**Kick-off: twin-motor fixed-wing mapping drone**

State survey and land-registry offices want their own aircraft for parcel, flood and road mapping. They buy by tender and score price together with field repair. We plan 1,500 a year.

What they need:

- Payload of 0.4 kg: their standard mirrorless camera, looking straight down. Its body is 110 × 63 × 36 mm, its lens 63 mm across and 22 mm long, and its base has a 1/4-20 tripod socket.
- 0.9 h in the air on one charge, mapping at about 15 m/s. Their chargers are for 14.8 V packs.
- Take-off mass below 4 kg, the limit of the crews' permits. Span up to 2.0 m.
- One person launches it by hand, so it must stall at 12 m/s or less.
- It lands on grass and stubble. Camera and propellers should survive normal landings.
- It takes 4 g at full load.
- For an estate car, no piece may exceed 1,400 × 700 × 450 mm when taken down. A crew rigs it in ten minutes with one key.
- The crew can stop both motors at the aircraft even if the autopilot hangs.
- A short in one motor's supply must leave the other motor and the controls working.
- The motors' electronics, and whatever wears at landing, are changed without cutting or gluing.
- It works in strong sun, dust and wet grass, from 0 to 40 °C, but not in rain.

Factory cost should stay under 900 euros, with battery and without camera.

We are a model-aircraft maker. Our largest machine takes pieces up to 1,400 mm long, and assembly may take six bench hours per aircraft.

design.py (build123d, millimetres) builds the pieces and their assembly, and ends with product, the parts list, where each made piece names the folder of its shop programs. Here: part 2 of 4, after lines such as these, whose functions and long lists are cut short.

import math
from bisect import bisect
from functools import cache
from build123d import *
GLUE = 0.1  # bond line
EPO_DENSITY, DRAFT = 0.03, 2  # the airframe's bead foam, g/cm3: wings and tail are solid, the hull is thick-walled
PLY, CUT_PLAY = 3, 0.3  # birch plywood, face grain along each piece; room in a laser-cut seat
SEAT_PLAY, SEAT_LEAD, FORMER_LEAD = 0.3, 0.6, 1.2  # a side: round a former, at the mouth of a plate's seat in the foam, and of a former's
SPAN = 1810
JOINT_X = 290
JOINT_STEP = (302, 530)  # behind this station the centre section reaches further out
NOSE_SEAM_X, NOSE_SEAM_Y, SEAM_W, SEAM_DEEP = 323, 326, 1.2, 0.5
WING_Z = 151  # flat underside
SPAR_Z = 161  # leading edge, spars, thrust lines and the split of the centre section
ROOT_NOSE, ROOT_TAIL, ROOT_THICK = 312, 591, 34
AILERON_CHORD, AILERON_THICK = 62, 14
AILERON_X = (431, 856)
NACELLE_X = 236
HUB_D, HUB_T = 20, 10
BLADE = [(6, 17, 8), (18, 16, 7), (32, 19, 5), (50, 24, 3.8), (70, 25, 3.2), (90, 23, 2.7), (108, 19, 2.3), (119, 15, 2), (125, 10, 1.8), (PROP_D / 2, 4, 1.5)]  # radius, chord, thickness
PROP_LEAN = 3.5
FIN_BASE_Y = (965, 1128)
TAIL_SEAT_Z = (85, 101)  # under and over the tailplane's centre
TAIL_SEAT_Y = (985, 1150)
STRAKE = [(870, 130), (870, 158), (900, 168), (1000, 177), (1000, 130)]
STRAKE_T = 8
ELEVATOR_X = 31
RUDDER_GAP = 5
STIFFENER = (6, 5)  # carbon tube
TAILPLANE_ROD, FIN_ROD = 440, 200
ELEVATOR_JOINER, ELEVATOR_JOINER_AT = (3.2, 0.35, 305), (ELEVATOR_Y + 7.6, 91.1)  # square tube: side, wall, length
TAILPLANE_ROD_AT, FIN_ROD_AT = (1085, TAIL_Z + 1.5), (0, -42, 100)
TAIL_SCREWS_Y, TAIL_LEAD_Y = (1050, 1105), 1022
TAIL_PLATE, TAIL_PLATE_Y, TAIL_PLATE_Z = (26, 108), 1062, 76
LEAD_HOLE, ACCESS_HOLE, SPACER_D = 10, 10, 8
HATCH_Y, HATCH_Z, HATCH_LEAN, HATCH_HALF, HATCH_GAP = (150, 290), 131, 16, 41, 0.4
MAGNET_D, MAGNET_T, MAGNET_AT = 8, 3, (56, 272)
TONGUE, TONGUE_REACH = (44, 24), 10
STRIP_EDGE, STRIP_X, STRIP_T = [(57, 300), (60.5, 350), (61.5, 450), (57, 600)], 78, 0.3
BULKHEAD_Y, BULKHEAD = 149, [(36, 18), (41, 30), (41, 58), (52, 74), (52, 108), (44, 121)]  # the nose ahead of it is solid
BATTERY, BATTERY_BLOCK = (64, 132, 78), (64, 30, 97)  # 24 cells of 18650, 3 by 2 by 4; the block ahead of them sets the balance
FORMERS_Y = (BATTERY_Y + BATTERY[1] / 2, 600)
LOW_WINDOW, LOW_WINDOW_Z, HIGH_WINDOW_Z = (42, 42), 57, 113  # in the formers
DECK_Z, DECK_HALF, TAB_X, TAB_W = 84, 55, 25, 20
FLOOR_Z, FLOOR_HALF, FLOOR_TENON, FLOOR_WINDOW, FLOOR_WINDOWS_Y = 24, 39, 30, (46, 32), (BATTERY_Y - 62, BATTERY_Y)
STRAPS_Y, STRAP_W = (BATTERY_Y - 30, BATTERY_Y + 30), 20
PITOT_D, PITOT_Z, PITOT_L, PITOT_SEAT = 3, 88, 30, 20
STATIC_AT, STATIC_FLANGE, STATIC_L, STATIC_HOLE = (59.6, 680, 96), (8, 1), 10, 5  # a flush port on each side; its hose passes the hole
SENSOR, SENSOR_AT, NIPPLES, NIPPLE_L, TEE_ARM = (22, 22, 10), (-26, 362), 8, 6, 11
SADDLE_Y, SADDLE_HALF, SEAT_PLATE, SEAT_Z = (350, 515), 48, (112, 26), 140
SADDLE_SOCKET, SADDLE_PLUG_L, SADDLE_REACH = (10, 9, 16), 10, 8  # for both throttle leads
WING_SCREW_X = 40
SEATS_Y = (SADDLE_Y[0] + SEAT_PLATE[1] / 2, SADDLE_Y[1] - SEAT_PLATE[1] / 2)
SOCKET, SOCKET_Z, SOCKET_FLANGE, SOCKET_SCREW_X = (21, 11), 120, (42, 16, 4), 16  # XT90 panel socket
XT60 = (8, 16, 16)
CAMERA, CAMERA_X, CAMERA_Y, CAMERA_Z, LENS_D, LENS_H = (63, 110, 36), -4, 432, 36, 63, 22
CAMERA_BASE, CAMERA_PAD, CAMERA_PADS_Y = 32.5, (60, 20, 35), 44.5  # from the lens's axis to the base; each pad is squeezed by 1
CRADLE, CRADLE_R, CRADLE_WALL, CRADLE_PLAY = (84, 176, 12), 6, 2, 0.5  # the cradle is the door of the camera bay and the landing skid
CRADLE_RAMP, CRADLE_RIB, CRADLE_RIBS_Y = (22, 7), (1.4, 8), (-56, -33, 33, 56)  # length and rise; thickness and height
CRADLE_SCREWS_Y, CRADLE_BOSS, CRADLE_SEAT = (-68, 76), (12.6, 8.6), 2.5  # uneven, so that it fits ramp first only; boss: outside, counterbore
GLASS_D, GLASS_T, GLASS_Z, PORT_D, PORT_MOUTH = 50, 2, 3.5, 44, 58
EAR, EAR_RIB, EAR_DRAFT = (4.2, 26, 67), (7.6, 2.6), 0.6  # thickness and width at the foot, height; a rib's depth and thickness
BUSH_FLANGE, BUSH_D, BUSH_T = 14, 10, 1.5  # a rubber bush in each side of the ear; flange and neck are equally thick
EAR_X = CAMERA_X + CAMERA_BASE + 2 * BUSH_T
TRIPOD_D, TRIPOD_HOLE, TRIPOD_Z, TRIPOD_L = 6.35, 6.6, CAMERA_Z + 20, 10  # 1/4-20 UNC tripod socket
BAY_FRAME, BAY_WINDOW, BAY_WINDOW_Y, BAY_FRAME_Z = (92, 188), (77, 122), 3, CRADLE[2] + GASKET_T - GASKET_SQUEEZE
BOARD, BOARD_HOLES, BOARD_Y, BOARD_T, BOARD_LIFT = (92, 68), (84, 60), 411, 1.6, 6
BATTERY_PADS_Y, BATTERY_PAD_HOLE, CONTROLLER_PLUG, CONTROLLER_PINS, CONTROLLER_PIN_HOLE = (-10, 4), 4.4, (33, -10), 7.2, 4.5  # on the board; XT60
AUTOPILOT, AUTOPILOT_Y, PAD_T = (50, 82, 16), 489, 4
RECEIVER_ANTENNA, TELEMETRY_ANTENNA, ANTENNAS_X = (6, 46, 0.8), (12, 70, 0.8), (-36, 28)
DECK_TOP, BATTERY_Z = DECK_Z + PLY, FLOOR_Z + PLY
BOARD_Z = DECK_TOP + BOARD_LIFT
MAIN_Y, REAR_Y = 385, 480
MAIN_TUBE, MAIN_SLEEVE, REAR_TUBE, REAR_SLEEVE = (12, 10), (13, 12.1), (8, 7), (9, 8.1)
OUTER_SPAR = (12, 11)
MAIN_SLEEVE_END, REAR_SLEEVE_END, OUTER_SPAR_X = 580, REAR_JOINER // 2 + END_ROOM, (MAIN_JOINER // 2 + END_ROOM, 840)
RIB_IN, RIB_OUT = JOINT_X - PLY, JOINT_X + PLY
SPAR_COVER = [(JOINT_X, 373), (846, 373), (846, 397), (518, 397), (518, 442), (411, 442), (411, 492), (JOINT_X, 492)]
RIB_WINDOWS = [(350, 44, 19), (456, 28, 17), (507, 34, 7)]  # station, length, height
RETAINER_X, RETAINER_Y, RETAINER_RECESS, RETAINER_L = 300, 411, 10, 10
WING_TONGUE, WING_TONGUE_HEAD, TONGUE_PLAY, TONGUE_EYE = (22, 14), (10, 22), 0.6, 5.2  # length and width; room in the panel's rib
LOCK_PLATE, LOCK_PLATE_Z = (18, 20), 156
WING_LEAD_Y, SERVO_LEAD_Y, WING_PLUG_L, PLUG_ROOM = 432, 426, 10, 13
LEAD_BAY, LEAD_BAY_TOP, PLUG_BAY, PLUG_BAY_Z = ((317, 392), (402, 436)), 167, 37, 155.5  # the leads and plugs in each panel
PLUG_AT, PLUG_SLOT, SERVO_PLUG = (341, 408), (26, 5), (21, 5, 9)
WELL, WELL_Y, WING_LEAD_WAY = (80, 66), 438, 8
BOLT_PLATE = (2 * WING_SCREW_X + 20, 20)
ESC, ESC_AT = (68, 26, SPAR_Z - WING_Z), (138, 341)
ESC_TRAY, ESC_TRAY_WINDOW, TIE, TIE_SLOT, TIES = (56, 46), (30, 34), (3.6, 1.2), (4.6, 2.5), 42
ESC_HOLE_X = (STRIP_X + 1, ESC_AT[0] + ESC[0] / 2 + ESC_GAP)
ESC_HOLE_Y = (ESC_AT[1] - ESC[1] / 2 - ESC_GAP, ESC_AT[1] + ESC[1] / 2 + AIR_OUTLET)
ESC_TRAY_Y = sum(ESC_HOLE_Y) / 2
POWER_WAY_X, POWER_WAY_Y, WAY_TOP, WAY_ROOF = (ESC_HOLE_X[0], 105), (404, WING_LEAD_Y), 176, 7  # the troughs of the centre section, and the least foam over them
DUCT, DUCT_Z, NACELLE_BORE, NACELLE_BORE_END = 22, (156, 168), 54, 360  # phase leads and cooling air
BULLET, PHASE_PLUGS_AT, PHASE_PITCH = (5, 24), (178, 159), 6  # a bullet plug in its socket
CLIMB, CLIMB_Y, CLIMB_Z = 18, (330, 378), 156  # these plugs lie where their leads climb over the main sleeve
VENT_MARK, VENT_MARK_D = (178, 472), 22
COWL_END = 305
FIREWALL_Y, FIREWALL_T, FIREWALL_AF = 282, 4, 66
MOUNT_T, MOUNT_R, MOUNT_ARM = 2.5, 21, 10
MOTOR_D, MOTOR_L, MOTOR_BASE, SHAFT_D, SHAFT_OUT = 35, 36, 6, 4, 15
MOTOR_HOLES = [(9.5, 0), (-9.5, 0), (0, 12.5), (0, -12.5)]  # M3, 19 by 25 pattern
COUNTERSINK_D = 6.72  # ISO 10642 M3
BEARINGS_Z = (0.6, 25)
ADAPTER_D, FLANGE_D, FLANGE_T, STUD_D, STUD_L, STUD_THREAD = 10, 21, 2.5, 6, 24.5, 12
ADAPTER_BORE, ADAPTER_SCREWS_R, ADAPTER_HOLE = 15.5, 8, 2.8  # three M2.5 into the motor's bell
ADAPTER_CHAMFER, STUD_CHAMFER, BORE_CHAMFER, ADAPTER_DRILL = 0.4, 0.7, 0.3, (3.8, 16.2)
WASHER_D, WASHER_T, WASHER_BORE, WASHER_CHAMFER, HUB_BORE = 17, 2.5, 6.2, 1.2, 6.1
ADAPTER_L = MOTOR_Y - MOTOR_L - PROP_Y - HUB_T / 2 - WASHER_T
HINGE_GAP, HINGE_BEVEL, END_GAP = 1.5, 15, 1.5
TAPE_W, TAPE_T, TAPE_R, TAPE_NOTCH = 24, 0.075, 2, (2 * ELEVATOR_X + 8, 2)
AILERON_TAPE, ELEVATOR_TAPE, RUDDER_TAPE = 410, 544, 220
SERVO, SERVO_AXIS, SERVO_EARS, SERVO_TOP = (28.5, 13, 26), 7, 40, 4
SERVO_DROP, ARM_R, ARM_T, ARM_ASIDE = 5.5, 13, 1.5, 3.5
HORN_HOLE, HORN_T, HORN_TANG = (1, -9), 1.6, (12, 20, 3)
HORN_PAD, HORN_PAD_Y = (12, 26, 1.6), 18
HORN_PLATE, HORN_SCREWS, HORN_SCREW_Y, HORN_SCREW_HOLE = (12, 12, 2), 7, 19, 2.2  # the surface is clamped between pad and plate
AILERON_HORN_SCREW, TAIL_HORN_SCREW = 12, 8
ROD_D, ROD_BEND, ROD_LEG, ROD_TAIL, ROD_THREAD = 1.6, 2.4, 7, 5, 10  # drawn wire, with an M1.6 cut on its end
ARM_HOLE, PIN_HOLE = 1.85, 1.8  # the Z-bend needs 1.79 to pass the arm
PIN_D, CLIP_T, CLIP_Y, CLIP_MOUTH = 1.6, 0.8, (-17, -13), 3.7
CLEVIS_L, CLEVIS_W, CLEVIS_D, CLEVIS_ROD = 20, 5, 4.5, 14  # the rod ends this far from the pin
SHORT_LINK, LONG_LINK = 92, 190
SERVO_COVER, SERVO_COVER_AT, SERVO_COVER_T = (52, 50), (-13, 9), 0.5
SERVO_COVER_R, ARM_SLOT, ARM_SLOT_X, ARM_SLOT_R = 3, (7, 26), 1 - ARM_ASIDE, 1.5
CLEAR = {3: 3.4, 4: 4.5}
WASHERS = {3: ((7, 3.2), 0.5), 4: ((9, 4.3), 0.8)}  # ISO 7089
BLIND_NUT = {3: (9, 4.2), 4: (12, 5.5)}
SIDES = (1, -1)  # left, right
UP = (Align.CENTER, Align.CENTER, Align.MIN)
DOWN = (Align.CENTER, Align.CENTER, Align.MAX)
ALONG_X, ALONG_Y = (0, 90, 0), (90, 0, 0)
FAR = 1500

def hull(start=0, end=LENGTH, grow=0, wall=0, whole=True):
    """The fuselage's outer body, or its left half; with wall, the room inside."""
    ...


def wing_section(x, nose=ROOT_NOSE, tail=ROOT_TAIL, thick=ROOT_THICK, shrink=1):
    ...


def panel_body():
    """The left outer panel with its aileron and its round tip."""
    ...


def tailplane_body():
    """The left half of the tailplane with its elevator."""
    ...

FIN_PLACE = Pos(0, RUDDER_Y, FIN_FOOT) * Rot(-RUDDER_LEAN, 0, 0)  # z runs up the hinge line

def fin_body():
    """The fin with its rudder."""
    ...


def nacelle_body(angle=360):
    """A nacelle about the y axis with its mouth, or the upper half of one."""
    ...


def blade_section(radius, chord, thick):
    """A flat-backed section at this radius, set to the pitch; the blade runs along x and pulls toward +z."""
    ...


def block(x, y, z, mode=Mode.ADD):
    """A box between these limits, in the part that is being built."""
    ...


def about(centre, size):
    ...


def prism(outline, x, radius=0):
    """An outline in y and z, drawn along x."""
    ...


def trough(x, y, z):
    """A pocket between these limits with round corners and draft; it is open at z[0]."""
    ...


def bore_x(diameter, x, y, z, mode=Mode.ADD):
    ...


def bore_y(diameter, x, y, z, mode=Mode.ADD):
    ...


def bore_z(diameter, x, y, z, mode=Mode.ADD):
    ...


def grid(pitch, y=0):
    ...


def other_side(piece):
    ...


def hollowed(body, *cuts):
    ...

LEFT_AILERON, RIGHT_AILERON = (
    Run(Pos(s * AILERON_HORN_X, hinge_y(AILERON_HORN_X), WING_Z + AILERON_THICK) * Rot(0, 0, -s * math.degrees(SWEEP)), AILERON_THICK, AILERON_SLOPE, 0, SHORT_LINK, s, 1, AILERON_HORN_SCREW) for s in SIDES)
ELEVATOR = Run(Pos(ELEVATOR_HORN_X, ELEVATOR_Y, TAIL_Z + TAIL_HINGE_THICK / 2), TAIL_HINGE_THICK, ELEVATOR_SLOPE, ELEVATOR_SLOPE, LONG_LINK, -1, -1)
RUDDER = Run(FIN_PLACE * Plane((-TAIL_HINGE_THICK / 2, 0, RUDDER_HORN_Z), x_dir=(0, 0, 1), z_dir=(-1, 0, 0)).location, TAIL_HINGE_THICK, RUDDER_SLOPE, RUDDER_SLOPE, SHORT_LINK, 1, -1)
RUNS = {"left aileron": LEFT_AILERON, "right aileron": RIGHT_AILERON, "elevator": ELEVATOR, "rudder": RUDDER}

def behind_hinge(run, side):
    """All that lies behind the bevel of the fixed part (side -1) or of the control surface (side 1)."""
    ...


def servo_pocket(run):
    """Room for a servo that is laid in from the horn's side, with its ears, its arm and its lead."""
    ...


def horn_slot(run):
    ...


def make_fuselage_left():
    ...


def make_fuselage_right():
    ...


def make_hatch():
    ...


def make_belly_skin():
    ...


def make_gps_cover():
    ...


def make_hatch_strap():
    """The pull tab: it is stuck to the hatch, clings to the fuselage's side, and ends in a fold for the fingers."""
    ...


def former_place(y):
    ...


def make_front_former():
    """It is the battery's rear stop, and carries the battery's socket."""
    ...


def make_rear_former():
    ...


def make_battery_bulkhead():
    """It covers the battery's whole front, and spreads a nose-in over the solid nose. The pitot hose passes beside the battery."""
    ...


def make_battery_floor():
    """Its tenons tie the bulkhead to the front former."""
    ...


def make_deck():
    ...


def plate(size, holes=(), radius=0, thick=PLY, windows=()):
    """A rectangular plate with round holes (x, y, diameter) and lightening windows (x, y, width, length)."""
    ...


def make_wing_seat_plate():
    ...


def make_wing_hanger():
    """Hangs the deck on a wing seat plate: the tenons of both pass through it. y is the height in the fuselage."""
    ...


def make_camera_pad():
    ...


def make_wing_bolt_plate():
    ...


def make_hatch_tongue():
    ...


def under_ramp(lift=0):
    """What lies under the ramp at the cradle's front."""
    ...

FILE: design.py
def cradle_body():
    """A ribbed tray whose outer face, z = 0, stands proud of the belly skin. Its ramp starts inside the rebate, and the rebate's
    rear edge lies in its lee. The rim presses the gasket until the bosses meet the frame; the ear holds the camera on its pads."""
    width, length, high = CRADLE
    with BuildPart() as room:
        with BuildSketch(Plane.XY.offset(high)):
            RectangleRounded(width - 2 * CRADLE_WALL, length - 2 * CRADLE_WALL, CRADLE_R - CRADLE_WALL)
        extrude(amount=CRADLE_WALL - high, taper=1)
        add(under_ramp(CRADLE_WALL), mode=Mode.SUBTRACT)
    with BuildPart() as body:
        with BuildSketch():
            RectangleRounded(width, length, CRADLE_R)
        extrude(amount=high, taper=1)
        add(room.part, mode=Mode.SUBTRACT)
        with BuildSketch():
            with Locations([(0, y) for y in CRADLE_RIBS_Y]):
                Rectangle(width - CRADLE_WALL, CRADLE_RIB[0])
        extrude(amount=CRADLE_RIB[1], taper=1)
        with BuildSketch():
            with Locations([(0, y) for y in CRADLE_SCREWS_Y]):
                Circle(CRADLE_BOSS[0] / 2)
        extrude(amount=BAY_FRAME_Z, taper=1)
        with Locations((CAMERA_X, 0, CRADLE_WALL)):
            Cone(PORT_MOUTH / 2 + CRADLE_WALL, GLASS_D / 2 + 1.5, GLASS_Z + 1 - CRADLE_WALL, align=UP)
        bore_z(GLASS_D + 2 * GLUE, CAMERA_X, 0, (GLASS_Z, high), Mode.SUBTRACT)
        with BuildSketch():
            with Locations((EAR_X - EAR[0] / 2, 0)):
                Rectangle(*EAR[:2], align=(Align.MIN, Align.CENTER))
                with GridLocations(0, EAR[1] - EAR_RIB[1], 1, 2):
                    Rectangle(*EAR_RIB, align=(Align.MIN, Align.CENTER))
        extrude(amount=EAR[2], taper=EAR_DRAFT)
        add(under_ramp(), mode=Mode.SUBTRACT)
    return body.part


def cradle_holes():
    """The lens port, whose shallow cone rides over grit, and the screws' counterbores."""
    with BuildPart() as holes:
        with Locations((CAMERA_X, 0)):
            Cone(PORT_MOUTH / 2, PORT_D / 2, GLASS_Z - 1, align=UP)
            Cylinder(PORT_D / 2, GLASS_Z, align=UP)
        with Locations([(0, y) for y in CRADLE_SCREWS_Y]):
            Cone(CRADLE_BOSS[1] / 2, CRADLE_BOSS[1] / 2 - 0.15, BAY_FRAME_Z - CRADLE_SEAT, align=UP)
            Cylinder(CLEAR[4] / 2, BAY_FRAME_Z, align=UP)
    return holes.part


def make_camera_cradle():
    with BuildPart() as cradle:
        add(hollowed(cradle_body(), cradle_holes()))
        bore_x(BUSH_D, about(EAR_X, EAR[0] + 2), 0, TRIPOD_Z, Mode.SUBTRACT)
    return cradle.part


# Centre section


@cache
def fuselage_gap():
    """What the fuselage takes out of the wing, ahead of the saddle and behind it."""
    with BuildPart() as gap:
        add(hull(250, 650, grow=0.3))
        block((-100, 100), SADDLE_Y, (0, 250), Mode.SUBTRACT)
    return gap.part


@cache
def centre_body():
    """The centre section from outside, with both nacelles and the hump that continues the fuselage."""
    with BuildPart() as hump:
        add(hull(250, 650))
        block((-100, 100), SADDLE_Y, (SPAR_Z + 2, 250), Mode.INTERSECT)
    with BuildPart() as body:
        extrude(Face(wing_section(-JOINT_STEP[0])), 2 * JOINT_STEP[0], dir=(1, 0, 0))
        for side in SIDES:
            block(sorted((side * RIB_IN, side * SPAN)), (0, JOINT_STEP[1]), (0, 250), Mode.SUBTRACT)
        with Locations([(side * NACELLE_X, 0, SPAR_Z) for side in SIDES]):
            add(nacelle_body())
        add(hump.part)
    return body.part


def firewall_place(side):
    return Pos(side * NACELLE_X, FIREWALL_Y + FIREWALL_T, SPAR_Z) * Rot(*ALONG_Y)


def firewall_blank():
    with BuildPart() as blank:
        with BuildSketch():
            RegularPolygon(FIREWALL_AF / 2, 8, major_radius=False, rotation=22.5)
        extrude(amount=FIREWALL_T)
    return blank.part


def centre_troughs():
    """In the left half of the upper shell: the chamber over the speed controller, and the leads' way over the main sleeve to the well."""
    with BuildPart() as troughs:
        with BuildSketch(Plane.XY.offset(SPAR_Z)):
            with Locations((sum(ESC_HOLE_X) / 2, ESC_TRAY_Y)):
                Rectangle(ESC_HOLE_X[1] - ESC_HOLE_X[0], ESC_HOLE_Y[1] - ESC_HOLE_Y[0])
        extrude(amount=WAY_TOP - SPAR_Z, taper=DRAFT)
        add(trough(POWER_WAY_X, (ESC_AT[1], POWER_WAY_Y[1]), (SPAR_Z, WAY_TOP)))
        add(trough((-10, POWER_WAY_X[1]), POWER_WAY_Y, (SPAR_Z, WAY_TOP)))
        extrude(Face(wing_section(-20)).moved(Pos(0, 0, -WAY_ROOF)), SPAN, dir=(1, 0, 0), mode=Mode.INTERSECT)
    return troughs.part


def nacelle_inside():
    with BuildPart() as inside:
        bore_y(NACELLE_BORE, 0, (FIREWALL_Y + FIREWALL_T, NACELLE_BORE_END), 0)
        chamfer(inside.edges().sort_by(Axis.Y)[-1], 6)
    return inside.part


@cache
def centre_room():
    """Troughs, grooves and pockets of both shells; all are open to the plane between them."""
    with BuildPart() as room:
        bore_x(MAIN_SLEEVE[0], (0, RIB_IN), MAIN_Y, SPAR_Z)
        bore_x(REAR_SLEEVE[0], (0, RIB_IN), REAR_Y, SPAR_Z)
        block((RIB_IN - WING_TONGUE_HEAD[0], RIB_IN), about(RETAINER_Y, WING_TONGUE_HEAD[1] + 2 * GLUE), (SPAR_Z, SPAR_Z + PLY + GLUE))
        block(about(ESC_AT[0], ESC_TRAY[0] + 2 * SEAT_PLAY), about(ESC_TRAY_Y, ESC_TRAY[1] + 2 * SEAT_PLAY), (SPAR_Z, SPAR_Z + PLY + GLUE))
        add(firewall_place(1) * firewall_blank())
        add(Pos(NACELLE_X, 0, SPAR_Z) * nacelle_inside())
        for y in SEATS_Y:
            block((0, BOLT_PLATE[0] / 2), about(y, BOLT_PLATE[1]), (SPAR_Z - PLY, SPAR_Z))
            bore_z(SPACER_D, WING_SCREW_X, y, (WING_Z, SPAR_Z))
            bore_z(ACCESS_HOLE, WING_SCREW_X, y, (SPAR_Z, 200))
        # the leads come up through the well; the aileron's runs straight to its socket
        for z in (WING_Z, WAY_TOP):
            add(trough((-10, WELL[0] / 2), about(WELL_Y, WELL[1]), (SPAR_Z, z)))
        add(centre_troughs())
        bore_x(WING_LEAD_WAY, (0, RIB_IN), WING_LEAD_Y, SPAR_Z)
        bore_x(LEAD_HOLE + 2 * GLUE, (RIB_IN - WING_PLUG_L, RIB_IN), WING_LEAD_Y, SPAR_Z)
        # phase leads, and the motor's cooling air on its way over the speed controller to the outlet
        for z in DUCT_Z:
            add(trough((ESC_HOLE_X[1] - 5, NACELLE_X), about(ESC_AT[1], DUCT), (SPAR_Z, z)))
        block((-FAR, 0), (0, FAR), (0, 300), Mode.SUBTRACT)
        mirror(about=Plane.YZ)
    return room.part


@cache
def centre_lower_body():
    with BuildPart() as body:
        add(centre_body())
        block((-400, 400), (200, SADDLE_Y[1]), (SPAR_Z, 250), Mode.SUBTRACT)
        for side in SIDES:
            add(trough(sorted(side * x for x in ESC_HOLE_X), ESC_HOLE_Y, (WING_Z - 1, SPAR_Z)), mode=Mode.SUBTRACT)
            bore_z(VENT_MARK_D, side * VENT_MARK[0], VENT_MARK[1], (WING_Z - 1, WING_Z + 1), Mode.SUBTRACT)
    return body.part


def centre_upper_body():
    with BuildPart() as body:
        add(centre_body())
        block((-400, 400), (COWL_END, SADDLE_Y[1]), (SPAR_Z, 250), Mode.INTERSECT)
    return body.part


def make_centre_section_lower():
    return hollowed(centre_lower_body(), fuselage_gap(), centre_room())


def make_centre_section_upper():
    return hollowed(centre_upper_body(), fuselage_gap(), centre_room())


def cowl_body():
    with BuildPart() as body:
        add(nacelle_body(180))
        block((-60, 60), (COWL_END, FAR), (-60, 60), Mode.SUBTRACT)
    return body.part


def cowl_room():
    with BuildPart() as room:
        add(Pos(-NACELLE_X, 0, -SPAR_Z) * firewall_place(1) * firewall_blank())
        add(nacelle_inside())
    return room.part


def make_nacelle_cowl():
    return hollowed(cowl_body(), cowl_room())


def strip_inboard():
    """What lies inboard of the left root strip."""
    with BuildPart() as inboard:
        with BuildSketch(Plane.XY.offset(100)):
            Polygon((0, 250), (STRIP_EDGE[0][0], 250), *STRIP_EDGE, (STRIP_EDGE[-1][0], 650), (0, 650), align=None)
        extrude(amount=120)
    return inboard.part


@cache
def make_root_strip_left():
    """Black tape along the underside of the wing's root and round its leading edge."""
    front = wing_section(STRIP_X).edges().sort_by(SortBy.LENGTH)[-1]
    front = front if front.position_at(0).Z > front.position_at(1).Z else front.reversed()
    steps = [t for k in range(201) if front.position_at(t := k / 200).Y < ROOT_NOSE + (28 if front.tangent_at(t).Y < 0 else 44)]
    inner, outer = ([front.position_at(t) + front.tangent_at(t).cross(Vector(1, 0, 0)) * out for t in steps[::2]] for out in (GLUE, GLUE + STRIP_T))
    tails = [Vector(STRIP_X, ROOT_TAIL - 1, line[-1].Z) for line in (inner, outer)]
    outline = Wire([Edge.make_spline(outer), *Wire.make_polygon([outer[-1], tails[1], tails[0], inner[-1]], close=False).edges(), Edge.make_spline(inner[::-1]), Edge.make_line(inner[0], outer[0])])
    with BuildPart() as strip:
        extrude(Face(outline), 30, dir=(-1, 0, 0))
        add(strip_inboard(), mode=Mode.SUBTRACT)
    return strip.part


def make_root_strip_right():
    return other_side(make_root_strip_left())


def joint_rib(tongue_play, plug_hole):
    with BuildPart() as rib:
        with BuildSketch():
            add(Plane.YZ.to_local_coords(Face(wing_section(0))))
            with Locations((JOINT_STEP[1] - CUT_PLAY, SPAR_Z)):
                Rectangle(100, 100, align=(Align.MIN, Align.CENTER), mode=Mode.SUBTRACT)
            for y, diameter in ((MAIN_Y, MAIN_SLEEVE[0] + 2 * GLUE), (REAR_Y, REAR_SLEEVE[0] + 2 * GLUE), (WING_LEAD_Y, plug_hole)):
                with Locations((y, SPAR_Z)):
                    Circle(diameter / 2, mode=Mode.SUBTRACT)
            with Locations((RETAINER_Y, SPAR_Z + PLY / 2)):
                Rectangle(WING_TONGUE[1] + 2 * tongue_play, PLY + 2 * tongue_play, mode=Mode.SUBTRACT)
            for y, length, height in RIB_WINDOWS:
                with Locations((y, WING_Z + 5 + height / 2)):
                    SlotOverall(length, height, mode=Mode.SUBTRACT)
        extrude(amount=PLY, dir=(0, 0, 1))
    return rib.part


def make_centre_rib():
    return joint_rib(CUT_PLAY / 2, LEAD_HOLE + 2 * GLUE)


def make_panel_rib():
    return joint_rib(TONGUE_PLAY, PLUG_ROOM)


def make_wing_tongue():
    """Its head lies behind the centre rib, at x = 0; the panel's retainer screw passes through its eye."""
    with BuildPart() as tongue:
        with BuildSketch() as plan:
            Rectangle(*WING_TONGUE, align=(Align.MIN, Align.CENTER))
            fillet(plan.vertices().group_by(Axis.X)[-1], 5)
            Rectangle(*WING_TONGUE_HEAD, align=(Align.MAX, Align.CENTER))
            with Locations((RETAINER_X - RIB_IN, 0)):
                Circle(TONGUE_EYE / 2, mode=Mode.SUBTRACT)
        extrude(amount=PLY)
    return tongue.part


def make_lock_plate():
    return plate(LOCK_PLATE, [(RETAINER_X - RIB_OUT - LOCK_PLATE[0] / 2, 0, BLIND_NUT[4][1])])


def make_controller_tray():
    """The speed controller is tied under it, through the four slots."""
    with BuildPart() as tray:
        add(plate(ESC_TRAY, radius=2, windows=[(0, 0, *ESC_TRAY_WINDOW)]))
        with BuildSketch():
            with Locations(grid((TIES, ESC[1] + TIE_SLOT[1]), ESC_AT[1] - ESC_TRAY_Y)):
                Rectangle(*TIE_SLOT)
        extrude(amount=PLY, mode=Mode.SUBTRACT)
    return tray.part


def make_firewall():
    with BuildPart() as firewall:
        add(firewall_blank())
        with BuildSketch():
            Circle(6)
            with PolarLocations(MOUNT_R, 4, 45):
                Circle(BLIND_NUT[3][1] / 2)
            with PolarLocations(19.5, 4):  # cooling air and phase leads
                Circle(5.5)
        extrude(amount=FIREWALL_T, mode=Mode.SUBTRACT)
    return firewall.part


# Outer panels


def cover_blank():
    with BuildPart() as blank:
        with BuildSketch(Plane.XY.offset(WING_Z)) as plan:
            Polygon(*SPAR_COVER, align=None)
            fillet(plan.vertices().filter_by(lambda v: v.X > RIB_OUT), 4)
        extrude(amount=SPAR_Z - WING_Z, taper=DRAFT)
    return blank.part


def panel_grooves():
    """Seats of the tubes and the lock plate and room for tongue and wing plug, half in the panel and half in its cover."""
    with BuildPart() as grooves:
        bore_x(MAIN_SLEEVE[0], (RIB_OUT, MAIN_SLEEVE_END), MAIN_Y, SPAR_Z)
        bore_x(OUTER_SPAR[0], (MAIN_SLEEVE_END, OUTER_SPAR_X[1]), MAIN_Y, SPAR_Z)
        bore_x(REAR_SLEEVE[0], (RIB_OUT, REAR_SLEEVE_END), REAR_Y, SPAR_Z)
        block((RIB_OUT, RIB_OUT + LOCK_PLATE[0] + GLUE), about(RETAINER_Y, LOCK_PLATE[1] + 2 * GLUE), (LOCK_PLATE_Z, SPAR_Z + 7))
        block((RIB_OUT, RETAINER_X), about(RETAINER_Y, RETAINER_RECESS), (WING_Z, SPAR_Z))
        bore_z(RETAINER_RECESS, RETAINER_X, RETAINER_Y, (WING_Z, SPAR_Z))
        block((RIB_OUT, RIB_OUT + PLUG_BAY), about(WING_LEAD_Y, PLUG_ROOM), (PLUG_BAY_Z, SPAR_Z + PLUG_ROOM / 2))
    return grooves.part


def aileron_gap():
    with BuildPart() as gap:
        add(behind_hinge(LEFT_AILERON, -1))
        block((AILERON_X[0] - END_GAP, AILERON_X[1] + END_GAP), (0, FAR), (WING_Z - 5, 175), Mode.INTERSECT)
    return gap.part


def servo_cover_place(run):
    return run.place * Pos(0, run.servo_y, -AILERON_THICK + (run.hand < 0) * SERVO_COVER_T) * Rot(0, 90 - 90 * run.hand, 0)


def servo_cover_seat():
    return servo_cover_place(LEFT_AILERON) * Pos(*SERVO_COVER_AT) * plate(SERVO_COVER, radius=SERVO_COVER_R, thick=SERVO_COVER_T)


@cache
def panel_room():
    """What is moulded into the left panel from below; the spar cover closes the troughs of the servo's lead."""
    with BuildPart() as room:
        add(cover_blank())
        add(panel_grooves())
        add(trough(*LEAD_BAY, (SPAR_Z, LEAD_BAY_TOP)))
        add(trough((LEAD_BAY[0][1] - 10, SPAR_COVER[3][0] - 1), about(SERVO_LEAD_Y, LEAD_HOLE + 2), (SPAR_Z, LEAD_BAY_TOP)))
        add(servo_pocket(LEFT_AILERON))
        add(servo_cover_seat())
        add(aileron_gap())
    return room.part


@cache
def panel_outside():
    """The left panel with the step of the joint and the seam round its leading edge."""
    with BuildPart() as seam:
        block(about(NOSE_SEAM_X, SEAM_W), (0, NOSE_SEAM_Y), (0, 250))
        add(Pos(0, 2 * SEAM_DEEP, 0) * panel_body(), mode=Mode.SUBTRACT)
    with BuildPart() as outside:
        add(panel_body())
        block((0, JOINT_STEP[0] + CUT_PLAY), (JOINT_STEP[1] - CUT_PLAY, FAR), (0, 250), Mode.SUBTRACT)
        add(seam.part, mode=Mode.SUBTRACT)
    return outside.part


@cache
def make_outer_panel_left():
    return hollowed(panel_outside(), panel_room())


def make_outer_panel_right():
    return other_side(make_outer_panel_left())


def cover_body():
    with BuildPart() as body:
        add(cover_blank())
        block((0, RIB_OUT), (0, FAR), (0, 250), Mode.SUBTRACT)
        with BuildSketch(Plane.XY.offset(WING_Z)):  # the servo plug stands in this slot, and is drawn out through it
            with Locations(PLUG_AT):
                SlotOverall(*PLUG_SLOT)
        extrude(amount=SPAR_Z - WING_Z, mode=Mode.SUBTRACT)
    return body.part


@cache
def make_spar_cover_left():
    return hollowed(cover_body(), panel_grooves(), servo_pocket(LEFT_AILERON), servo_cover_seat())


def make_spar_cover_right():
    return other_side(make_spar_cover_left())


def make_aileron_left():
    with BuildPart() as aileron:
        add(panel_body())
        block(AILERON_X, (0, FAR), (100, 200), Mode.INTERSECT)
        add(behind_hinge(LEFT_AILERON, 1), mode=Mode.INTERSECT)
        add(horn_slot(LEFT_AILERON), mode=Mode.SUBTRACT)
    return aileron.part


def make_aileron_right():
    return other_side(make_aileron_left())


def make_servo_cover():
    with BuildPart() as cover:
        with BuildSketch():
            with Locations(SERVO_COVER_AT):
                RectangleRounded(*SERVO_COVER, SERVO_COVER_R)
            with Locations((ARM_SLOT_X, 0)):
                RectangleRounded(*ARM_SLOT, ARM_SLOT_R, mode=Mode.SUBTRACT)
        extrude(amount=SERVO_COVER_T)
    return cover.part


# Tail


@cache
def tailplane_outside():
    with BuildPart() as centre:
        add(hull(900, 1200, whole=False))
        block((-1, 100), (TAIL_SEAT_Y[0], FIN_BASE_Y[1]), TAIL_SEAT_Z, Mode.INTERSECT)
    with BuildPart() as tailplane:
        add(tailplane_body())
        add(behind_hinge(ELEVATOR, -1), mode=Mode.SUBTRACT)
        add(centre.part)
        mirror(about=Plane.YZ)
    return tailplane.part


def tailplane_room():
    """The stiffener's groove in the top, and the holes of plug and screws."""
    y, z = TAILPLANE_ROD_AT
    span = about(0, TAILPLANE_ROD + 2 * SEAT_LEAD)
    with BuildPart() as room:
        bore_x(STIFFENER[0] + GLUE, span, y, z)
        block(span, about(y, STIFFENER[0] + GLUE), (z, TAIL_SEAT_Z[1] + 1))
        bore_z(PLUG_ROOM, 0, TAIL_LEAD_Y, TAIL_SEAT_Z)
        for screw_y in TAIL_SCREWS_Y:
            bore_z(SPACER_D, 0, screw_y, TAIL_SEAT_Z)
    return room.part


def make_tailplane():
    return hollowed(tailplane_outside(), tailplane_room())


@cache
def make_elevator_left():
    with BuildPart() as elevator:
        add(tailplane_body())
        block((ELEVATOR_X, 400), (0, FAR), (50, 150), Mode.INTERSECT)
        add(behind_hinge(ELEVATOR, 1), mode=Mode.INTERSECT)
        side, _, length = ELEVATOR_JOINER
        block((0, length / 2), about(ELEVATOR_JOINER_AT[0], side), (80, ELEVATOR_JOINER_AT[1] + side / 2), Mode.SUBTRACT)
    return elevator.part


def make_elevator_right():
    with BuildPart() as elevator:
        add(other_side(make_elevator_left()))
        add(horn_slot(ELEVATOR), mode=Mode.SUBTRACT)
    return elevator.part


@cache
def fin_half(side):
    """The left (1) or right (-1) half from outside, with its strake and its base."""
    hand = (lambda piece: piece) if side > 0 else other_side
    half = sorted((0, 100 * side))
    with BuildPart() as base:
        add(hand(hull(900, 1200, whole=False)))
        block((-100, 100), FIN_BASE_Y, (TAIL_SEAT_Z[1], 200), Mode.INTERSECT)
    with BuildPart() as back:
        add(hull(780, 1050, grow=GLUE))
        block((-100, 100), (800, FIN_BASE_Y[0]), (0, 200), Mode.INTERSECT)
    with BuildPart() as fin:
        add(fin_body())
        add(behind_hinge(RUDDER, -1), mode=Mode.SUBTRACT)
        add(prism(STRAKE, about(0, STRAKE_T)))
        add(back.part, mode=Mode.SUBTRACT)
        block(half, (0, FAR), (0, 500), Mode.INTERSECT)
        add(base.part)
    return fin.part


def fin_seats():
    """Seats of the stiffener, the plate and its nuts, and the way of the servo lead."""
    floor = TAIL_SEAT_Z[1]
    with BuildPart() as seats:
        with Locations(FIN_PLACE * Pos(FIN_ROD_AT)):
            Cylinder((STIFFENER[0] + GLUE) / 2, FIN_ROD + 2 * SEAT_LEAD)
        block(about(0, TAIL_PLATE[0]), about(TAIL_PLATE_Y, TAIL_PLATE[1]), (floor, floor + PLY))
        for y in TAIL_SCREWS_Y:
            bore_z(BLIND_NUT[4][0] + 1, 0, y, (floor, floor + 7))
        bore_z(PLUG_ROOM - 1, 0, TAIL_LEAD_Y, (floor, floor + 54))
        add(servo_pocket(RUDDER))
    return seats.part


def make_fin_left():
    return hollowed(fin_half(1), fin_seats())


def make_fin_right():
    return hollowed(fin_half(-1), fin_seats())


def make_rudder():
    with BuildPart() as rudder:
        add(fin_body())
        add(behind_hinge(RUDDER, 1), mode=Mode.INTERSECT)
        split(bisect_by=Plane(FIN_PLACE).offset(RUDDER_GAP))
        add(horn_slot(RUDDER), mode=Mode.SUBTRACT)
    return rudder.part


# Linkages


def hinge_tape(length):
    return plate((length, TAPE_W), radius=TAPE_R, thick=TAPE_T)


def make_aileron_tape():
    return hinge_tape(AILERON_TAPE)


def make_elevator_tape():
    with BuildPart() as tape:
        add(hinge_tape(ELEVATOR_TAPE))
        block(about(0, TAPE_NOTCH[0]), (-TAPE_W, TAPE_NOTCH[1]), (0, TAPE_T), Mode.SUBTRACT)
    return tape.part

def make_rudder_tape():
    return hinge_tape(RUDDER_TAPE)


def horn_blank():
    """z = 0 is the control surface; the tang is glued into it, and two screws draw the pad against the plate on the other side."""
    y, z = HORN_HOLE
    with BuildPart() as horn:
        with BuildSketch(Plane.YZ) as blade:
            Polygon((6, -1), (y - 3.5, z + 1.5), (y - 1.5, z - 3.2), (y + 4, z - 2.5), (22, -1), align=None)
            fillet(blade.vertices().filter_by(lambda v: v.Y < -2), 1.5)
            with Locations((sum(HORN_TANG[:2]) / 2, HORN_TANG[2] / 2 - 0.5)):
                Rectangle(HORN_TANG[1] - HORN_TANG[0], HORN_TANG[2] + 1)
            with Locations(HORN_HOLE):
                Circle(PIN_HOLE / 2, mode=Mode.SUBTRACT)
        extrude(amount=HORN_T / 2, both=True)
        block(about(0, HORN_PAD[0]), about(HORN_PAD_Y, HORN_PAD[1]), (-HORN_PAD[2], 0))
    return horn.part


def make_horn():
    with BuildPart() as horn:
        add(horn_blank())
        for side in SIDES:
            bore_z(HORN_SCREW_HOLE, side * HORN_SCREWS / 2, HORN_SCREW_Y, (-5, 5), Mode.SUBTRACT)
    return horn.part


def horn_plate_blank():
    return plate(HORN_PLATE[:2], radius=1, thick=HORN_PLATE[2])


def make_horn_plate():
    with BuildPart() as backing:
        add(horn_plate_blank())
        with GridLocations(HORN_SCREWS, 0, 2, 1):  # M2
            Hole(1)
    return backing.part


def pushrod(link):
    """The Z-bend's leg lies in the servo arm, along -x from the origin; the threaded end points along y."""
    end = link - CLEVIS_ROD
    with BuildPart() as rod:
        with BuildLine() as path:
            FilletPolyline((-ROD_LEG, -ROD_TAIL), (-ROD_LEG, 0), (0, 0), (0, end), radius=ROD_BEND)
        with BuildSketch(Plane((-ROD_LEG, -ROD_TAIL, 0), z_dir=(0, 1, 0))):
            Circle(ROD_D / 2)
        sweep(path=path.line)
    return rod.part


def make_pushrod():
    return pushrod(SHORT_LINK)


def make_elevator_pushrod():
    return pushrod(LONG_LINK)


# Propeller drives


@cache
def make_propeller():
    blade = Solid.make_loft([blade_section(*row) for row in BLADE])
    with BuildPart() as propeller:
        Cylinder(HUB_D / 2, HUB_T)
        with PolarLocations(0, 2):
            add(blade)
        Hole(HUB_BORE / 2)
    return propeller.part


def make_cross_mount():
    """z = 0 lies on the firewall."""
    with BuildPart() as mount:
        with BuildSketch() as cross:
            for angle in (0, 90):
                SlotOverall(2 * MOUNT_R + MOUNT_ARM - 1, MOUNT_ARM + 1, rotation=angle)
            fillet(cross.vertices().sort_by_distance((0, 0, 0))[:4], 8)
            Circle(4.5, mode=Mode.SUBTRACT)
            with PolarLocations(MOUNT_R, 4):
                Circle(CLEAR[3] / 2, mode=Mode.SUBTRACT)
        extrude(amount=MOUNT_T)
        with Locations([Location((x, y, 0), (180, 0, 0)) for x, y in MOTOR_HOLES]):
            CounterSinkHole(CLEAR[3] / 2, COUNTERSINK_D / 2, counter_sink_angle=90)
    return mount.part


def make_propeller_adapter():
    """The motor's shaft centres it, and three screws hold its flange on the bell."""
    top, drilled = ADAPTER_L + STUD_L, ADAPTER_DRILL[1]
    bore, body, stud, drill, flange = SHAFT_D / 2, ADAPTER_D / 2, STUD_D / 2, ADAPTER_DRILL[0] / 2, FLANGE_D / 2
    with BuildPart() as adapter:
        with BuildSketch(Plane.XZ):
            Polygon((bore + BORE_CHAMFER, 0), (flange, 0), (flange, FLANGE_T), (body, FLANGE_T), (body, ADAPTER_L - ADAPTER_CHAMFER), (body - ADAPTER_CHAMFER, ADAPTER_L),
                    (stud, ADAPTER_L), (stud, top - STUD_CHAMFER), (stud - STUD_CHAMFER, top), (0, top), (0, drilled + 0.6 * drill), (drill, drilled),
                    (drill, ADAPTER_BORE), (bore, ADAPTER_BORE), (bore, BORE_CHAMFER), align=None)
        revolve(axis=Axis.Z)
        with PolarLocations(ADAPTER_SCREWS_R, 3):
            Hole(ADAPTER_HOLE / 2)
    return adapter.part


def make_propeller_washer():
    with BuildPart() as washer:
        Cylinder(WASHER_D / 2, WASHER_T, align=UP)
        chamfer(washer.edges().sort_by(Axis.Z)[-1], WASHER_CHAMFER)
        Hole(WASHER_BORE / 2)
    return washer.part


# Bought units


def make_motor_base():
    with BuildPart() as base:
        Cylinder(MOTOR_D / 2, MOTOR_BASE, align=UP)
        chamfer(base.edges().sort_by(Axis.Z)[0], 2)
        Cylinder(5.5, BEARINGS_Z[1] + 4, align=UP)
        Hole(3.5)
        bore_z(9, 0, 0, (0, BEARINGS_Z[0] + 4), Mode.SUBTRACT)
        bore_z(9, 0, 0, (BEARINGS_Z[1], MOTOR_L), Mode.SUBTRACT)
        with Locations(MOTOR_HOLES):
            Hole(1.5)
        with PolarLocations(12, 4, 45):
            Hole(2.5)
    return base.part


def make_motor_stator():
    with BuildPart() as stator:
        bore_z(28, 0, 0, (11, 25))
        bore_z(26, 0, 0, (8, 28))
        Hole(5.5)
        with PolarLocations(12, 12):
            Box(9, 1.2, 80, mode=Mode.SUBTRACT)
    return stator.part


def make_motor_bearing():
    return tube((9, SHAFT_D + 0.04), 4)


def make_motor_bell():
    with BuildPart() as bell:
        bore_z(MOTOR_D, 0, 0, (MOTOR_BASE + 1, MOTOR_L))
        chamfer(bell.edges().sort_by(Axis.Z)[-1], 2.5)
        bore_z(28.6, 0, 0, (0, MOTOR_L - 4), Mode.SUBTRACT)
        with PolarLocations(12, 6, 30):
            Hole(2.2)
        with PolarLocations(ADAPTER_SCREWS_R, 3):  # M2.5
            Hole(1.25)
        bore_z(6, 0, 0, (BEARINGS_Z[1] + 4.05, MOTOR_L))
        bore_z(SHAFT_D, 0, 0, (-1.5, MOTOR_L + SHAFT_OUT))
        bore_z(7, 0, 0, (-0.05, BEARINGS_Z[0] - 0.05))  # circlip
    return bell.part


def make_servo_case():
    """The output turns about z, with its arm at z = 0."""
    length, width, height = SERVO
    middle = length / 2 - SERVO_AXIS
    with BuildPart() as case:
        block(about(middle, length), about(0, width), (-SERVO_TOP - height, -SERVO_TOP))
        fillet(case.edges().filter_by(Axis.Z), 1)
        block(about(middle, SERVO_EARS), about(0, width), (-SERVO_TOP - 7, -SERVO_TOP - 5))
        for end in SIDES:
            bore_z(2.2, middle + end * 17, 0, (-20, 0), Mode.SUBTRACT)
        bore_z(8, 0, 0, (-SERVO_TOP, -SERVO_TOP + 1))
        bore_z(4.85, 0, 0, (-12, 0), Mode.SUBTRACT)
        bore_z(7, 0, 0, (-12, -10), Mode.SUBTRACT)
    return case.part


def make_servo_output():
    with BuildPart() as output:
        with BuildSketch(Plane.XY.offset(-ARM_T / 2)):
            Circle(3.5)
            with Locations((ARM_R, 0)):
                Circle(2.5)
            make_hull()
            with Locations((ARM_R, 0), (ARM_R - 3.5, 0)):
                Circle(ARM_HOLE / 2, mode=Mode.SUBTRACT)
        extrude(amount=ARM_T)
        bore_z(7, 0, 0, (-SERVO_TOP + 1.1, 0))
        bore_z(4.8, 0, 0, (-11, 0))
        bore_z(6.8, 0, 0, (-11.9, -10.1))
        bore_z(3.6, 0, 0, (0, 2))
    return output.part


def make_clevis():
    """The pin lies along x at the origin, the rod comes from -y."""
    with BuildPart() as clevis:
        with BuildSketch(Plane.YZ):
            with Locations((-4.5, 0)):
                SlotOverall(13.7, CLEVIS_D + 0.2)
        extrude(amount=CLEVIS_W / 2, both=True)
        bore_y(CLEVIS_D, 0, (-CLEVIS_L, -9), 0)
        block(about(0, HORN_T + 0.3), (-7, 5), (-5, 5), Mode.SUBTRACT)
        bore_y(ROD_D, 0, (-CLEVIS_L, -10), 0, Mode.SUBTRACT)
        bore_x(PIN_D, (-5, 5), 0, 0, Mode.SUBTRACT)
    return clevis.part


def make_clevis_pin():
    """A pin on an arm whose clip snaps round the clevis's shank; it lies as the clevis does."""
    with BuildPart() as pin:
        bore_y(CLEVIS_D + 2 * CLIP_T, 0, CLIP_Y, 0)
        block((CLEVIS_W / 2, CLEVIS_W / 2 + CLIP_T), (CLIP_Y[0], 2), about(0, 3))
        bore_x(PIN_D, about(0, CLEVIS_W), 0, 0)
        bore_y(CLEVIS_D, 0, CLIP_Y, 0, Mode.SUBTRACT)
        block((-CLEVIS_D, 0), CLIP_Y, about(0, CLIP_MOUTH), Mode.SUBTRACT)
    return pin.part


def tube(size, length, lead_in=0):
    with BuildPart() as piece:
        Cylinder(size[0] / 2, length, align=UP)
        if lead_in:
            chamfer(piece.edges().filter_by(GeomType.CIRCLE), lead_in)
        if size[1]:
            Hole(size[1] / 2)
    return piece.part


def make_elevator_joiner():
    side, wall, length = ELEVATOR_JOINER
    with BuildPart() as joiner:
        Box(length, side, side)
        Box(length, side - 2 * wall, side - 2 * wall, mode=Mode.SUBTRACT)
    return joiner.part


def unit(size, radius=2):
    """A boxed unit that stands on z = 0."""
    with BuildPart() as case:
        Box(*size, align=UP)
        fillet(case.edges(), radius)
    return case.part


def with_sockets(size, sockets):
    """A boxed unit with sockets (x, y, width, length) in its top."""
    with BuildPart() as case:
        add(unit(size, 1.5))
        for x, y, width, length in sockets:
            block(about(x, width), about(y, length), (size[2] - 4, size[2]), Mode.SUBTRACT)
    return case.part


def make_speed_controller():
    with BuildPart() as controller:
        add(unit(ESC))
        with GridLocations(0, 3.5, 1, 5):  # fins of the heat sink
            Box(36, 1.6, 3, mode=Mode.SUBTRACT)
    return controller.part


def make_camera():
    """z = 0 is the front of the body; the lens looks along -z."""
    with BuildPart() as camera:
        with Locations((CAMERA_BASE - CAMERA[0] / 2, 0, 0)):
            add(unit(CAMERA, 3))
        bore_z(LENS_D, 0, 0, (-LENS_H, 0))
        bore_z(PORT_D, 0, 0, (-LENS_H, 3 - LENS_H), Mode.SUBTRACT)
        bore_x(TRIPOD_D, (CAMERA_BASE - 7, 40), 0, TRIPOD_Z - CAMERA_Z, Mode.SUBTRACT)
    return camera.part


def flanged(flange, neck, bore):
    """A sleeve whose flange stands on z = 0 and whose neck points down; both are (diameter, length)."""
    with BuildPart() as sleeve:
        Cylinder(flange[0] / 2, flange[1], align=UP)
        Cylinder(neck[0] / 2, neck[1], align=DOWN)
        Hole(bore / 2)
    return sleeve.part


def make_camera_bush():
    return flanged((BUSH_FLANGE, BUSH_T), (BUSH_D, BUSH_T), TRIPOD_HOLE)


def make_static_port():
    return flanged(STATIC_FLANGE, (PITOT_D, STATIC_L), 1)


def make_airspeed_sensor():
    """The front nipple takes the total pressure, the rear one the static."""
    with BuildPart() as sensor:
        add(unit(SENSOR, 1))
        with Locations((0, 0, SENSOR[2])):
            with GridLocations(0, NIPPLES, 1, 2):
                add(tube((PITOT_D, 2), NIPPLE_L))
    return sensor.part


def make_hose_tee():
    with BuildPart() as tee:
        Box(6, 6, 6)
        for diameter, mode in ((PITOT_D, Mode.ADD), (2, Mode.SUBTRACT)):
            bore_x(diameter, about(0, 2 * TEE_ARM), 0, 0, mode)
            bore_y(diameter, 0, (-TEE_ARM, 0), 0, mode)
    return tee.part


def make_cable_tie():
    """Closed round a speed controller and its tray; z = 0 is the controller's underside."""
    width, thick = TIE
    with BuildPart() as tie:
        with BuildSketch(Plane.YZ):
            with Locations((0, (ESC[2] + PLY) / 2)):
                RectangleRounded(ESC[1] + 2 * thick, ESC[2] + PLY + 2 * thick, thick + 0.1)
                RectangleRounded(ESC[1], ESC[2] + PLY, 0.1, mode=Mode.SUBTRACT)
        extrude(amount=width / 2, both=True)
        block(about(0, width + 3), (ESC[1] / 2, ESC[1] / 2 + 6), (1, 8))  # the head with its release
    return tie.part


def make_battery_strap():
    with BuildPart() as strap:
        with BuildSketch(Plane.XZ):
            height = BATTERY_Z + BATTERY[2] - FLOOR_Z
            with Locations((0, height / 2)):
                RectangleRounded(BATTERY[0] + 2, height + 2, 1.2)
                RectangleRounded(BATTERY[0], height, 0.2, mode=Mode.SUBTRACT)
        extrude(amount=STRAP_W / 2, both=True)
    return strap.part


def make_battery_socket():
    """z = 0 is its mouth; the flange, with two tapped inserts, lies behind the former."""
    with BuildPart() as socket:
        Box(*SOCKET, 16, align=DOWN)
        Box(SOCKET[0] - 2.4, SOCKET[1] - 2.4, 9, align=DOWN, mode=Mode.SUBTRACT)
        with BuildSketch(Plane.XY.offset(-PLY)):
            RectangleRounded(*SOCKET_FLANGE[:2], 4)
            Rectangle(*SOCKET, mode=Mode.SUBTRACT)
            with GridLocations(2 * SOCKET_SCREW_X, 0, 2, 1):
                Circle(1.5, mode=Mode.SUBTRACT)
        extrude(amount=-SOCKET_FLANGE[2])
    return socket.part


def power_plug(section, length, reach):
    """z = 0 is the mating face; the nose grips in its socket."""
    with BuildPart() as plug:
        add(unit((*section, length), 1))
        Box(section[0] - 2.35, section[1] - 2.35, reach, align=DOWN)
    return plug.part


def make_controller_socket():
    with BuildPart() as socket:
        Box(*XT60, align=DOWN)
        Box(XT60[0] - 2.4, XT60[1] - 2.4, 7.5, align=DOWN, mode=Mode.SUBTRACT)
        for side in SIDES:
            bore_z(CONTROLLER_PIN_HOLE - 0.3, 0, side * CONTROLLER_PINS / 2, (-XT60[2] - 3.5, -XT60[2]))
    return socket.part


def make_saddle_socket():
    """z = 0 is its mouth."""
    with BuildPart() as socket:
        Box(*SADDLE_SOCKET, align=DOWN)
        Box(SADDLE_SOCKET[0] - 2.4, SADDLE_SOCKET[1] - 2.4, SADDLE_REACH, align=DOWN, mode=Mode.SUBTRACT)
    return socket.part


def make_round_socket():
    """z = 0 is the mating face; three contacts at 2.54, and a key."""
    with BuildPart() as socket:
        Cylinder(LEAD_HOLE / 2, WING_PLUG_L, align=DOWN)
        with GridLocations(0, 2.54, 1, 3):
            Hole(0.49, 5)
        with Locations((2.8, 0)):
            Hole(0.9, 5)
    return socket.part


def make_round_plug():
    with BuildPart() as plug:
        Cylinder(LEAD_HOLE / 2, WING_PLUG_L, align=UP)
        with GridLocations(0, 2.54, 1, 3):
            Cylinder(0.5, 4, align=DOWN)
        with Locations((2.8, 0)):
            Cylinder(0.75, 4.5, align=DOWN)
    return plug.part


def make_arming_button():
    with BuildPart() as button:
        Cylinder(4, 16, align=DOWN)
        Cylinder(6, 1.5, align=UP)
        Cylinder(3, 3, align=UP)
    return button.part


# Fasteners


def hexagon(across, z):
    with BuildPart() as bar:
        with BuildSketch(Plane.XY.offset(z[0])):
            RegularPolygon(across / 2, 6, major_radius=False)
        extrude(amount=z[1] - z[0])
    return bar.part


def screw(diameter, length, head, height, key):
    with BuildPart() as piece:
        Cylinder(head / 2, height, align=UP)
        chamfer(piece.edges().sort_by(Axis.Z)[-1], diameter / 10)
        Cylinder(diameter / 2, length, align=DOWN)
        if key:
            add(hexagon(key, (height * 0.45, height)), mode=Mode.SUBTRACT)
    return piece.part


def cap_screw(diameter, length):
    head, key = {2: (3.8, 1.5), 2.5: (4.5, 2), 3: (5.5, 2.5), 4: (7, 3)}[diameter]
    return screw(diameter, length, head, diameter, key)


def make_motor_screw():
    with BuildPart() as piece:
        Cone(1.5, COUNTERSINK_D / 2, COUNTERSINK_D / 2 - 1.5, align=DOWN)
        Cylinder(1.5, 8, align=DOWN)
        add(hexagon(2, (-1.3, 0)), mode=Mode.SUBTRACT)
    return piece.part


def make_propeller_nut():
    with BuildPart() as nut:
        add(hexagon(10, (0, 5.2)))
        with Locations((0, 0, 5.2)):
            Cone(4.7, 4, 1.8, align=UP)
        Hole(STUD_D / 2)
    return nut.part


def make_lock_nut():
    with BuildPart() as nut:
        add(hexagon(3.2, (0, 1.3)))
        Hole(ROD_D / 2)
    return nut.part


def blind_nut(diameter):
    """The flange stands on z = 0, the barrel goes into the plywood below."""
    flange, barrel = BLIND_NUT[diameter]
    with BuildPart() as nut:
        Cylinder(flange / 2, 1.2, align=UP)
        Cylinder(barrel / 2, PLY - 0.2, align=DOWN)
        Hole(diameter / 2)
    return nut.part


def named(piece, *numbers):
    return [f"{piece}-{n}" for n in numbers]


def joined(how, first, *others):
    return [[first, other, how] for other in others]


def put(copies, way=None, travel=60):
    step = {"put": [copies] if isinstance(copies, str) else copies}
    return {**step, "from": list(way), "travel": travel} if way else step


def group(name, *steps):
    return {"group": name, "steps": list(steps)}


def thread(male, diameter, pitch, start, end):
    return {"male": male, "d": diameter, "pitch": pitch, "from": list(start), "to": list(end)}


def made(folder, material, finish, **more):
    return {"folder": folder, "material": material, "finish": finish, **more}


def bought(name, material, finish, grams, **more):
    return {"bought": name, "material": material, "finish": finish, "grams": grams, **more}


def carbon(size, length):
    return bought(f"carbon tube {size[0]} x {size[1]}, {length} long", "carbon fibre", "black plastic", round(math.pi / 4 * (size[0] ** 2 - size[1] ** 2) * length * 0.00155, 1))


def lead(diameter, colour, *corners):
    """A cable on the airframe, bent at a little over three diameters at each corner."""
    spots = [Vector(corner) for corner in corners]
    ways = [(b - a).normalized() for a, b in zip(spots, spots[1:])]
    through = [(spots[0], ways[0])]
    for spot, before, after in zip(spots[1:], ways, ways[1:]):
        cut = 3.2 * diameter * math.tan(math.radians(before.get_angle(after)) / 2)
        through += [(spot - before * cut, before), (spot + after * cut, after)]
    return {"d": diameter, "finish": f"{colour} rubber", "through": [["frame", list(spot), list(way)] for spot, way in through + [(spots[-1], ways[-1])]]}


def ribbon(colours, *corners):
    """Thin cores, side by side."""
    return [lead(1, colour, *(Vector(corner) + Vector(0.7, 0.7, 0.7) * (k - (len(colours) - 1) / 2) for corner in corners)) for k, colour in enumerate(colours)]


def servo_lead(*corners):
    """Signal, plus and minus."""
    return ribbon(("orange", "red", "brown"), *corners)


def serial_lead(*corners):
    """5 V, transmit, receive and ground."""
    return ribbon(("red", "yellow", "green", "black"), *corners)


def on_climb(x, y):
    """A place on the line along which a speed controller's leads climb over the main sleeve; z points up the line."""
    return Pos(x, y, CLIMB_Z + (y - CLIMB_Y[0]) * math.tan(math.radians(CLIMB))) * Rot(CLIMB - 90, 0, 0)


if __name__ == "__main__":
    FLIP, ACROSS = Rot(180, 0, 0), Rot(*ALONG_X)
    firewalls = [firewall_place(side) for side in SIDES]
    mounts = [Pos(side * NACELLE_X, FIREWALL_Y, SPAR_Z) * Rot(*ALONG_Y) * Rot(0, 0, 45) for side in SIDES]
    motors = [mount * Pos(0, 0, MOUNT_T) for mount in mounts]
    rotors = [motor * Rot(0, 0, 45 + PROP_LEAN) for motor in motors]
    seats = [rotor * Pos(0, 0, MOTOR_L + ADAPTER_L + WASHER_T) for rotor in rotors]
    mount_holes = [mount * hole for mount in mounts for hole in PolarLocations(MOUNT_R, 4).locations]
    wing_screws = [(side * WING_SCREW_X, y) for y in SEATS_Y for side in SIDES]
    outward = [Pos(0, 0, SPAR_Z) * Rot(0, side * 90, 0) for side in SIDES]  # z points to that wing tip
    board_holes = grid(BOARD_HOLES, BOARD_Y)
    runs = list(RUNS.values())
    socket_place = Pos(0, FORMERS_Y[0], SOCKET_Z) * Rot(*ALONG_Y)
    socket_screws = [socket_place * Pos(side * SOCKET_SCREW_X, 0, 0) for side in SIDES]
    xt60_z = BOARD_Z + BOARD_T + XT60[2]
    xt60_places = [Pos(side * CONTROLLER_PLUG[0], BOARD_Y + CONTROLLER_PLUG[1] + CONTROLLER_PINS / 2, xt60_z) for side in SIDES]
    retainers = [Pos(side * RETAINER_X, RETAINER_Y, LOCK_PLATE_Z) for side in SIDES]
    handed = lambda side, x: Pos(side * x, RETAINER_Y, 0) * Rot(0, 0, 90 - 90 * side)
    horn_screws = [[run.horn * Pos(side * HORN_SCREWS / 2, HORN_SCREW_Y, -HORN_PAD[2]) * FLIP for side in SIDES] for run in runs]
    tee_at = Vector(0, FORMERS_Y[1] + PLY / 2, HIGH_WINDOW_Z - 17)  # on the sill of the rear former's window
    antennas = [Pos(ANTENNAS_X[0], FORMERS_Y[1], HIGH_WINDOW_Z) * Rot(*ALONG_Y), Pos(0, FORMERS_Y[1] - 5, DECK_TOP) * Rot(0, 0, 90),
                Pos(ANTENNAS_X[1], FORMERS_Y[1] + PLY, LOW_WINDOW_Z) * Rot(-90, 0, 0)]
    saddle_place = Pos(0, SEATS_Y[1] - SEAT_PLATE[1] / 2, SEAT_Z - SADDLE_SOCKET[1] / 2) * Rot(*ALONG_Y)
    phases_y = [ESC_AT[1] + k * PHASE_PITCH for k in (-1, 0, 1)]
    tail_plug_place = Pos(0, TAIL_LEAD_Y, TAIL_SEAT_Z[0])
    autopilot_z = DECK_TOP + PAD_T
    rib_place = lambda x: Plane.YZ.offset(x).location

    seat_plate, bolt_plate, centre_rib, panel_rib, firewall = make_wing_seat_plate(), make_wing_bolt_plate(), make_centre_rib(), make_panel_rib(), make_firewall()
    hanger, wing_tongue, lock_plate, controller_tray = make_wing_hanger(), make_wing_tongue(), make_lock_plate(), make_controller_tray()
    cowl, servo_cover, aileron_tape = make_nacelle_cowl(), make_servo_cover(), make_aileron_tape()
    horn, short_rod, clevis, servo_case, servo_output = make_horn(), make_pushrod(), make_clevis(), make_servo_case(), make_servo_output()
    cross_mount, adapter, propeller, propeller_washer, propeller_nut = make_cross_mount(), make_propeller_adapter(), make_propeller(), make_propeller_washer(), make_propeller_nut()
    base, stator, bearing, bell, controller = make_motor_base(), make_motor_stator(), make_motor_bearing(), make_motor_bell(), make_speed_controller()
    motor_screw, adapter_screw, strap, cable_tie, horn_plate = make_motor_screw(), cap_screw(2.5, 6), make_battery_strap(), make_cable_tie(), make_horn_plate()
    short_screw, long_horn_screw, short_horn_screw = cap_screw(4, RETAINER_L), cap_screw(2, AILERON_HORN_SCREW), cap_screw(2, TAIL_HORN_SCREW)
    nut_m3, nut_m4, screw_m3, board_screw, wing_screw, tail_screw = blind_nut(3), blind_nut(4), cap_screw(3, 8), cap_screw(3, 12), cap_screw(4, 25), cap_screw(4, 30)
    washer, small_washer, magnet, clevis_pin = tube(*WASHERS[4]), tube(*WASHERS[3]), tube((MAGNET_D, 0), MAGNET_T), make_clevis_pin()
    wing_spacer_l, tail_spacer_l = SPAR_Z - 2 * PLY - SEAT_Z, TAIL_SEAT_Z[1] - TAIL_PLATE_Z - PLY
    wing_spacer, tail_spacer, board_spacer = tube((SPACER_D, 4.3), wing_spacer_l), tube((SPACER_D, 4.3), tail_spacer_l), tube((6, 3.2), BOARD_LIFT)
    main_sleeve, rear_sleeve = tube(MAIN_SLEEVE, MAIN_SLEEVE_END - JOINT_X), tube(REAR_SLEEVE, REAR_SLEEVE_END - JOINT_X)
    outer_spar, servo_plug = tube(OUTER_SPAR, OUTER_SPAR_X[1] - OUTER_SPAR_X[0]), unit(SERVO_PLUG, 0.5)
    round_socket, round_plug, lock_nut = make_round_socket(), make_round_plug(), make_lock_nut()
    static_port, receiver_antenna, camera_pad, camera_bush = make_static_port(), unit(RECEIVER_ANTENNA, 0.2), make_camera_pad(), make_camera_bush()
    bullet, throttle_plug = tube((BULLET[0], 0), BULLET[1], 0.5), unit(SERVO_PLUG[::-1], 0.5)
    controller_socket, controller_plug = make_controller_socket(), power_plug(XT60[:2], 8.5, 7.5)

    assembly = Compound(children=[
        Location() * make_fuselage_left(),  # Fuselage left-1
        Location() * make_fuselage_right(),  # Fuselage right-1
        Location() * make_belly_skin(),  # Belly skin-1
        Location() * make_hatch(),  # Hatch-1
        Pos(0, HATCH_Y[0] + TONGUE[1] / 2 - TONGUE_REACH, HATCH_Z - PLY) * make_hatch_tongue(),  # Hatch tongue-1
        *[Pos(side * MAGNET_AT[0], MAGNET_AT[1], z) * magnet for z in (HATCH_Z - MAGNET_T, HATCH_Z) for side in SIDES],  # Magnet
        Location() * make_hatch_strap(),  # Hatch strap-1
        Location() * make_gps_cover(),  # GPS cover-1
        Pos(0, 0, DECK_Z) * make_deck(),  # Deck-1
        former_place(FORMERS_Y[0]) * make_front_former(),  # Front former-1
        former_place(FORMERS_Y[1]) * make_rear_former(),  # Rear former-1
        Pos(0, 0, FLOOR_Z) * make_battery_floor(),  # Battery floor-1
        former_place(BULKHEAD_Y) * make_battery_bulkhead(),  # Battery bulkhead-1
        *[Pos(0, y, SEAT_Z) * seat_plate for y in SEATS_Y],  # Wing seat plate
        *[Pos(0, y, 0) * rib_place(x) * hanger for x in (SADDLE_HALF, -SADDLE_HALF - PLY) for y in SEATS_Y],  # Wing hanger
